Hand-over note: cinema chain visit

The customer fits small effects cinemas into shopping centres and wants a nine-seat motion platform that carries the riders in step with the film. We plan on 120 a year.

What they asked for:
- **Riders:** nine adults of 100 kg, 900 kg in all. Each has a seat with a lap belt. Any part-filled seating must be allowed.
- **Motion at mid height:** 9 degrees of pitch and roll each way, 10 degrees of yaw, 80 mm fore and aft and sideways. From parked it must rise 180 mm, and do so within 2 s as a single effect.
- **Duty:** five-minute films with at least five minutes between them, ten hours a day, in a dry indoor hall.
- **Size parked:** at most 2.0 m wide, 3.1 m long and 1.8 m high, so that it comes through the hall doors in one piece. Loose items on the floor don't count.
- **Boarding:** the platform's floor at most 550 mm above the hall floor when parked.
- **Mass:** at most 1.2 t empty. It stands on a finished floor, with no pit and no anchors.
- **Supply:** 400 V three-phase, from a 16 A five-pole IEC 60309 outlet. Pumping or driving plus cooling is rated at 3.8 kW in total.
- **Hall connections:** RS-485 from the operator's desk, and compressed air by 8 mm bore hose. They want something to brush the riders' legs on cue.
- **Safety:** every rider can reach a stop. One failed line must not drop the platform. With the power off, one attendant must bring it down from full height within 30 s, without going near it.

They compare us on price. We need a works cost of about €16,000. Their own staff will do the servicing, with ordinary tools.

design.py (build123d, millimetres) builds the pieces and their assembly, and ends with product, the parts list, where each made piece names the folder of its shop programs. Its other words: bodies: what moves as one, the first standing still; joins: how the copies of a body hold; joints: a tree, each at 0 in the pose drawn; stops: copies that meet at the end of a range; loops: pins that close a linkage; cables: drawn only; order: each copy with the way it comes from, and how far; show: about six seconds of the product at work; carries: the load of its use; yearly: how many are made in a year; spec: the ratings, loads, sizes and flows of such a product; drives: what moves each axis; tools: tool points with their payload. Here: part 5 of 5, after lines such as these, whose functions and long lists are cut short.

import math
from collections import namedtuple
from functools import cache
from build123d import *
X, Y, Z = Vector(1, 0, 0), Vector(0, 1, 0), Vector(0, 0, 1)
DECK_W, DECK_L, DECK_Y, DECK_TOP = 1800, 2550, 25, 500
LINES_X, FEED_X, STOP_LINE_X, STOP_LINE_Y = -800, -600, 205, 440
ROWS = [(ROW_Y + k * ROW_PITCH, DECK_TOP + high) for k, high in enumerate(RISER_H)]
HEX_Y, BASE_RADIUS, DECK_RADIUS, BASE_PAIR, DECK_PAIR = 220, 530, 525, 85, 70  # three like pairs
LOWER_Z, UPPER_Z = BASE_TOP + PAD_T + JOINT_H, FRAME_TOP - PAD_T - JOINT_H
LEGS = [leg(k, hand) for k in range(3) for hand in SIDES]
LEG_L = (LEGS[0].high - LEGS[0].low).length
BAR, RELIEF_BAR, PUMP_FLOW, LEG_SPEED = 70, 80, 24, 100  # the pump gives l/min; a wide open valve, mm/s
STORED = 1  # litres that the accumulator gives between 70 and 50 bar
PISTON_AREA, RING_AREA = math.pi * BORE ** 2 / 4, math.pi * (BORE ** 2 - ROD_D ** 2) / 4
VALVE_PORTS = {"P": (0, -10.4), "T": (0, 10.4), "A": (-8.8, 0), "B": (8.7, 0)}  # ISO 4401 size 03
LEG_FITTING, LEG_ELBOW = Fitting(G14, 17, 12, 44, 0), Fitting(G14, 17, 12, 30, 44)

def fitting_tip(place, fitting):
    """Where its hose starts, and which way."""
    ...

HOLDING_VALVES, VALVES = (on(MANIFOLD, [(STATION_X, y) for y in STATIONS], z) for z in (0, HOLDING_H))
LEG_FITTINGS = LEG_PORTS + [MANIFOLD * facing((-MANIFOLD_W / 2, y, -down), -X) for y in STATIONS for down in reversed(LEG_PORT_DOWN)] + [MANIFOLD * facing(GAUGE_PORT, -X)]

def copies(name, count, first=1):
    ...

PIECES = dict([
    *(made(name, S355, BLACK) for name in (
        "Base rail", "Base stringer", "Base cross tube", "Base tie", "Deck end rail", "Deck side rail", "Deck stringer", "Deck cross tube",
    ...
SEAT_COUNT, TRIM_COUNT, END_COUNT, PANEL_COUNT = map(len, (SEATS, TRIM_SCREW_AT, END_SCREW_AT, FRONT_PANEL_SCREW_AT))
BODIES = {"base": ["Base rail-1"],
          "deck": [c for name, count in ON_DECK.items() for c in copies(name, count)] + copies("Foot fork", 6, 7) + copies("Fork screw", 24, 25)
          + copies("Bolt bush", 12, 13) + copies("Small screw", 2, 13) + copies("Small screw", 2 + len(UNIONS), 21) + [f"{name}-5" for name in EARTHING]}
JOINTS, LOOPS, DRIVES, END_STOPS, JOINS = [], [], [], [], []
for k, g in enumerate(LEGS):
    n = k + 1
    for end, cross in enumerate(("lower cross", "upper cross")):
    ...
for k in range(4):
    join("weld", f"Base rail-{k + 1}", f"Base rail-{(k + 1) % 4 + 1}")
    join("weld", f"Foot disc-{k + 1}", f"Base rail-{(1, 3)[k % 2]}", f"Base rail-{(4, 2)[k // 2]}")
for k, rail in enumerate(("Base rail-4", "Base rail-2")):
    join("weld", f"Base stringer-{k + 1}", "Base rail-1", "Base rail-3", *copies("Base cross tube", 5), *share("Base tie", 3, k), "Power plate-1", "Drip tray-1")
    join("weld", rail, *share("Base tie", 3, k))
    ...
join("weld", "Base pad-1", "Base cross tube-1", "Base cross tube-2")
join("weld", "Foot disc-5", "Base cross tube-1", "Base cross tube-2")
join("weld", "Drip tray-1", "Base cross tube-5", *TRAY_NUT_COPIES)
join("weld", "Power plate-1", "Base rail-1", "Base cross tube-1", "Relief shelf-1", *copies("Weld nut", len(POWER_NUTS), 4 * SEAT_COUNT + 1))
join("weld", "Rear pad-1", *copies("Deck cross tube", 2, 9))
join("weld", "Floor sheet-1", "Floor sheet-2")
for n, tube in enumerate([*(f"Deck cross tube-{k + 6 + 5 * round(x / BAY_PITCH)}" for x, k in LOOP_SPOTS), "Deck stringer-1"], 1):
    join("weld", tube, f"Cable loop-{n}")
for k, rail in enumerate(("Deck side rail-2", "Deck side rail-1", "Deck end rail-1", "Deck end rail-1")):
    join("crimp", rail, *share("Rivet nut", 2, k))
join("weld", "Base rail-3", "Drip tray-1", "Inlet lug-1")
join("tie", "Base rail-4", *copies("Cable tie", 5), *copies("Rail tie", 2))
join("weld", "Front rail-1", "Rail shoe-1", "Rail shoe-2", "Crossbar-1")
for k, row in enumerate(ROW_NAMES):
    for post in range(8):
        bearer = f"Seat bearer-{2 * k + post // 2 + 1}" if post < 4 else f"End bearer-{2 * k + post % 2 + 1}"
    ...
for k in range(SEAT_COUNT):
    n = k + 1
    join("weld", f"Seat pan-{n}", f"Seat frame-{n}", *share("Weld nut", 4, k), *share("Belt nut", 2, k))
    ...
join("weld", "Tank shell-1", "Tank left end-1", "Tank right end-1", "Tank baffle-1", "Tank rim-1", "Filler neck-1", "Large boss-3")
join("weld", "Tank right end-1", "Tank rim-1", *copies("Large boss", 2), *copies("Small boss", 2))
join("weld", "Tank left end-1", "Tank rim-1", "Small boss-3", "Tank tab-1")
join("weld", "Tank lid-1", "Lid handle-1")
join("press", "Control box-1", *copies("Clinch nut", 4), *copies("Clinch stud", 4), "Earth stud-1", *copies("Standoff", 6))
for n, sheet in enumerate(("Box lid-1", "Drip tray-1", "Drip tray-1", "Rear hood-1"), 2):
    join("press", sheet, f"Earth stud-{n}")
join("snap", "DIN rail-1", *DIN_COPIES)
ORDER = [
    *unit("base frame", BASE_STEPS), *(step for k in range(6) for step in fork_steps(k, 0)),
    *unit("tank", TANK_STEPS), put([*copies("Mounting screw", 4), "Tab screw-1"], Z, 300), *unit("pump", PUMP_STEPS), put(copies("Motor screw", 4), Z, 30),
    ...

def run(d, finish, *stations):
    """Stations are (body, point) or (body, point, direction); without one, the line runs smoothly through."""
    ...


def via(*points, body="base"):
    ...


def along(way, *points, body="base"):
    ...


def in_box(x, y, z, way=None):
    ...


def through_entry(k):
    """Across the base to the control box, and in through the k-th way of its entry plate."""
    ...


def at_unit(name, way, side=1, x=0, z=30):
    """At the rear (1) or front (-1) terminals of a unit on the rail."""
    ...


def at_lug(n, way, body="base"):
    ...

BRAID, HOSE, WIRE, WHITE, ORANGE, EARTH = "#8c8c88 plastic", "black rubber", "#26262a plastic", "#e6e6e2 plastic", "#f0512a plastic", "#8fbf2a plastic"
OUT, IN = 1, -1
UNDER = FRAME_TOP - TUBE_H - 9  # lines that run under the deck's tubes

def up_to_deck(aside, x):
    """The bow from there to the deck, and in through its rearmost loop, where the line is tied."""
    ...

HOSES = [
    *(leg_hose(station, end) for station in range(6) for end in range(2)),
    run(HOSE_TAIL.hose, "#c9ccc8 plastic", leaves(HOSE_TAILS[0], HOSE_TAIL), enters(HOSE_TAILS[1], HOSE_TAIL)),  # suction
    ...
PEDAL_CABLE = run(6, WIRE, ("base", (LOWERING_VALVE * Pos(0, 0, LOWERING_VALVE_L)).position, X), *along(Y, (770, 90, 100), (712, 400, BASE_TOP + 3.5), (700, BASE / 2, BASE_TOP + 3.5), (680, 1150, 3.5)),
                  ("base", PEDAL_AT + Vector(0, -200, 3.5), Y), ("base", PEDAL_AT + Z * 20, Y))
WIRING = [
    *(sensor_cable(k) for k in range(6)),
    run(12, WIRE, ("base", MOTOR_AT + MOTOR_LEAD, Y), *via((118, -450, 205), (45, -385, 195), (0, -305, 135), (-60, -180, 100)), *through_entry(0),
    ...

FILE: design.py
EARTH_WIRES = [
    run(4, EARTH, at_unit("mains", OUT, -1, -16, 20), at_lug(1, IN)),
    run(4, EARTH, at_unit("mains", OUT, -1, 16, 30), in_box(122, -188, 58, Z), in_box(90, -185, 88, -X), at_lug(2, IN)),
    run(4, EARTH, at_unit("mains", OUT, 1, 17, 16), in_box(140, -20, 16, Y), in_box(132, 70, 18, Y), *((body, at, X) for body, at, _ in reversed(through_entry(11)[1:])), *via((-385, 15, 85)), at_lug(3, IN)),
    run(4, EARTH, at_lug(4, OUT), *via((-638, 822, 88), (-615, 890, 135), (-660, 945, 132)), *up_to_deck(22, LINES_X + 14), *along(X, (-700, 735, UNDER), body="deck"),
        *along(Y, (FEED_X - 16, 820, UNDER), (FEED_X - 16, 920, UNDER), body="deck"),
        *via((-650, 1190, 520), body="deck"), at_lug(5, IN, "deck"))]


# The controller keeps the deck within 10 degrees of level, and the tilt switch stops it at 12. With the pistons on any of their stops, deck and legs still clear the power unit and the floor.
def pose(heave=100, pitch=0, roll=0, yaw=0, surge=0, sway=0):
    """The legs' travels that put the deck there."""
    centre = Vector(0, HEX_Y, UPPER_Z)
    deck = Pos(centre + Vector(sway, -surge, heave)) * Rot(pitch, roll, yaw) * Pos(-centre)
    return [round(((deck * Pos(g.high)).position - g.low).length - LEG_L, 1) for g in LEGS]


def ride(*poses):
    """From the parked deck through those poses; each move takes as long as the valves need, or the pump with what the accumulator still holds."""
    steps, store = [], STORED
    for before, after in zip([pose(0), *poses], poses):
        moves = [b - a for a, b in zip(before, after)]
        litres = sum(abs(move) * (PISTON_AREA if move > 0 else RING_AREA) for move in moves) / 1e6
        seconds = math.ceil(10 * max(60 * (litres - store) / PUMP_FLOW, max(map(abs, moves)) / LEG_SPEED)) / 10
        store = min(STORED, store - litres + PUMP_FLOW * seconds / 60)
        steps.append({"move": {f"leg {k + 1}": travel for k, travel in enumerate(after)}, "seconds": seconds})
    return steps


def valve_to_hose(station, end):
    """The oil's way through the manifold, from a valve's port B or A to its hose."""
    mouth = (HOLDING_VALVES[station] * Pos(*VALVE_PORTS["BA"[end]], -1)).position
    tip, way = fitting_tip(LEG_FITTINGS[12 + 2 * station + end], LEG_FITTING)
    return {"of": "oil", "bar": BAR, "in": list(mouth), "out": list(tip - way), "bore": 5}


product = {
    "name": "Nine-seat hydraulic motion platform",
    "yearly": 120,
    "pieces": PIECES,
    "bodies": BODIES,
    "joins": JOINS,
    "joints": JOINTS,
    "loops": LOOPS,
    "stops": END_STOPS,
    "drives": DRIVES,
    "tools": [{"on": "Middle hood-1", "at": [0, ROWS[1][0] + 200, ROWS[1][1] + 300], "payload_kg": 900}],
    "cables": HOSES + WIRING + EARTH_WIRES + [PEDAL_CABLE],
    "order": ORDER,
    "show": ride(pose(pitch=10), pose(roll=10), pose(125, pitch=-7, yaw=4), pose(surge=60, sway=50), pose(heave=210), pose(heave=0)),
    "carries": [{"on": copies("Seat pan", SEAT_COUNT), "newtons": 9000}],
    "spec": {"grams": 1000000, "size": [DECK_W, None, None], "volts": 400, "watts": 3800, "loads": [{"in": "Barrel-1", "bar": BAR}],
             "flows": [valve_to_hose(0, end) for end in range(2)]},
}
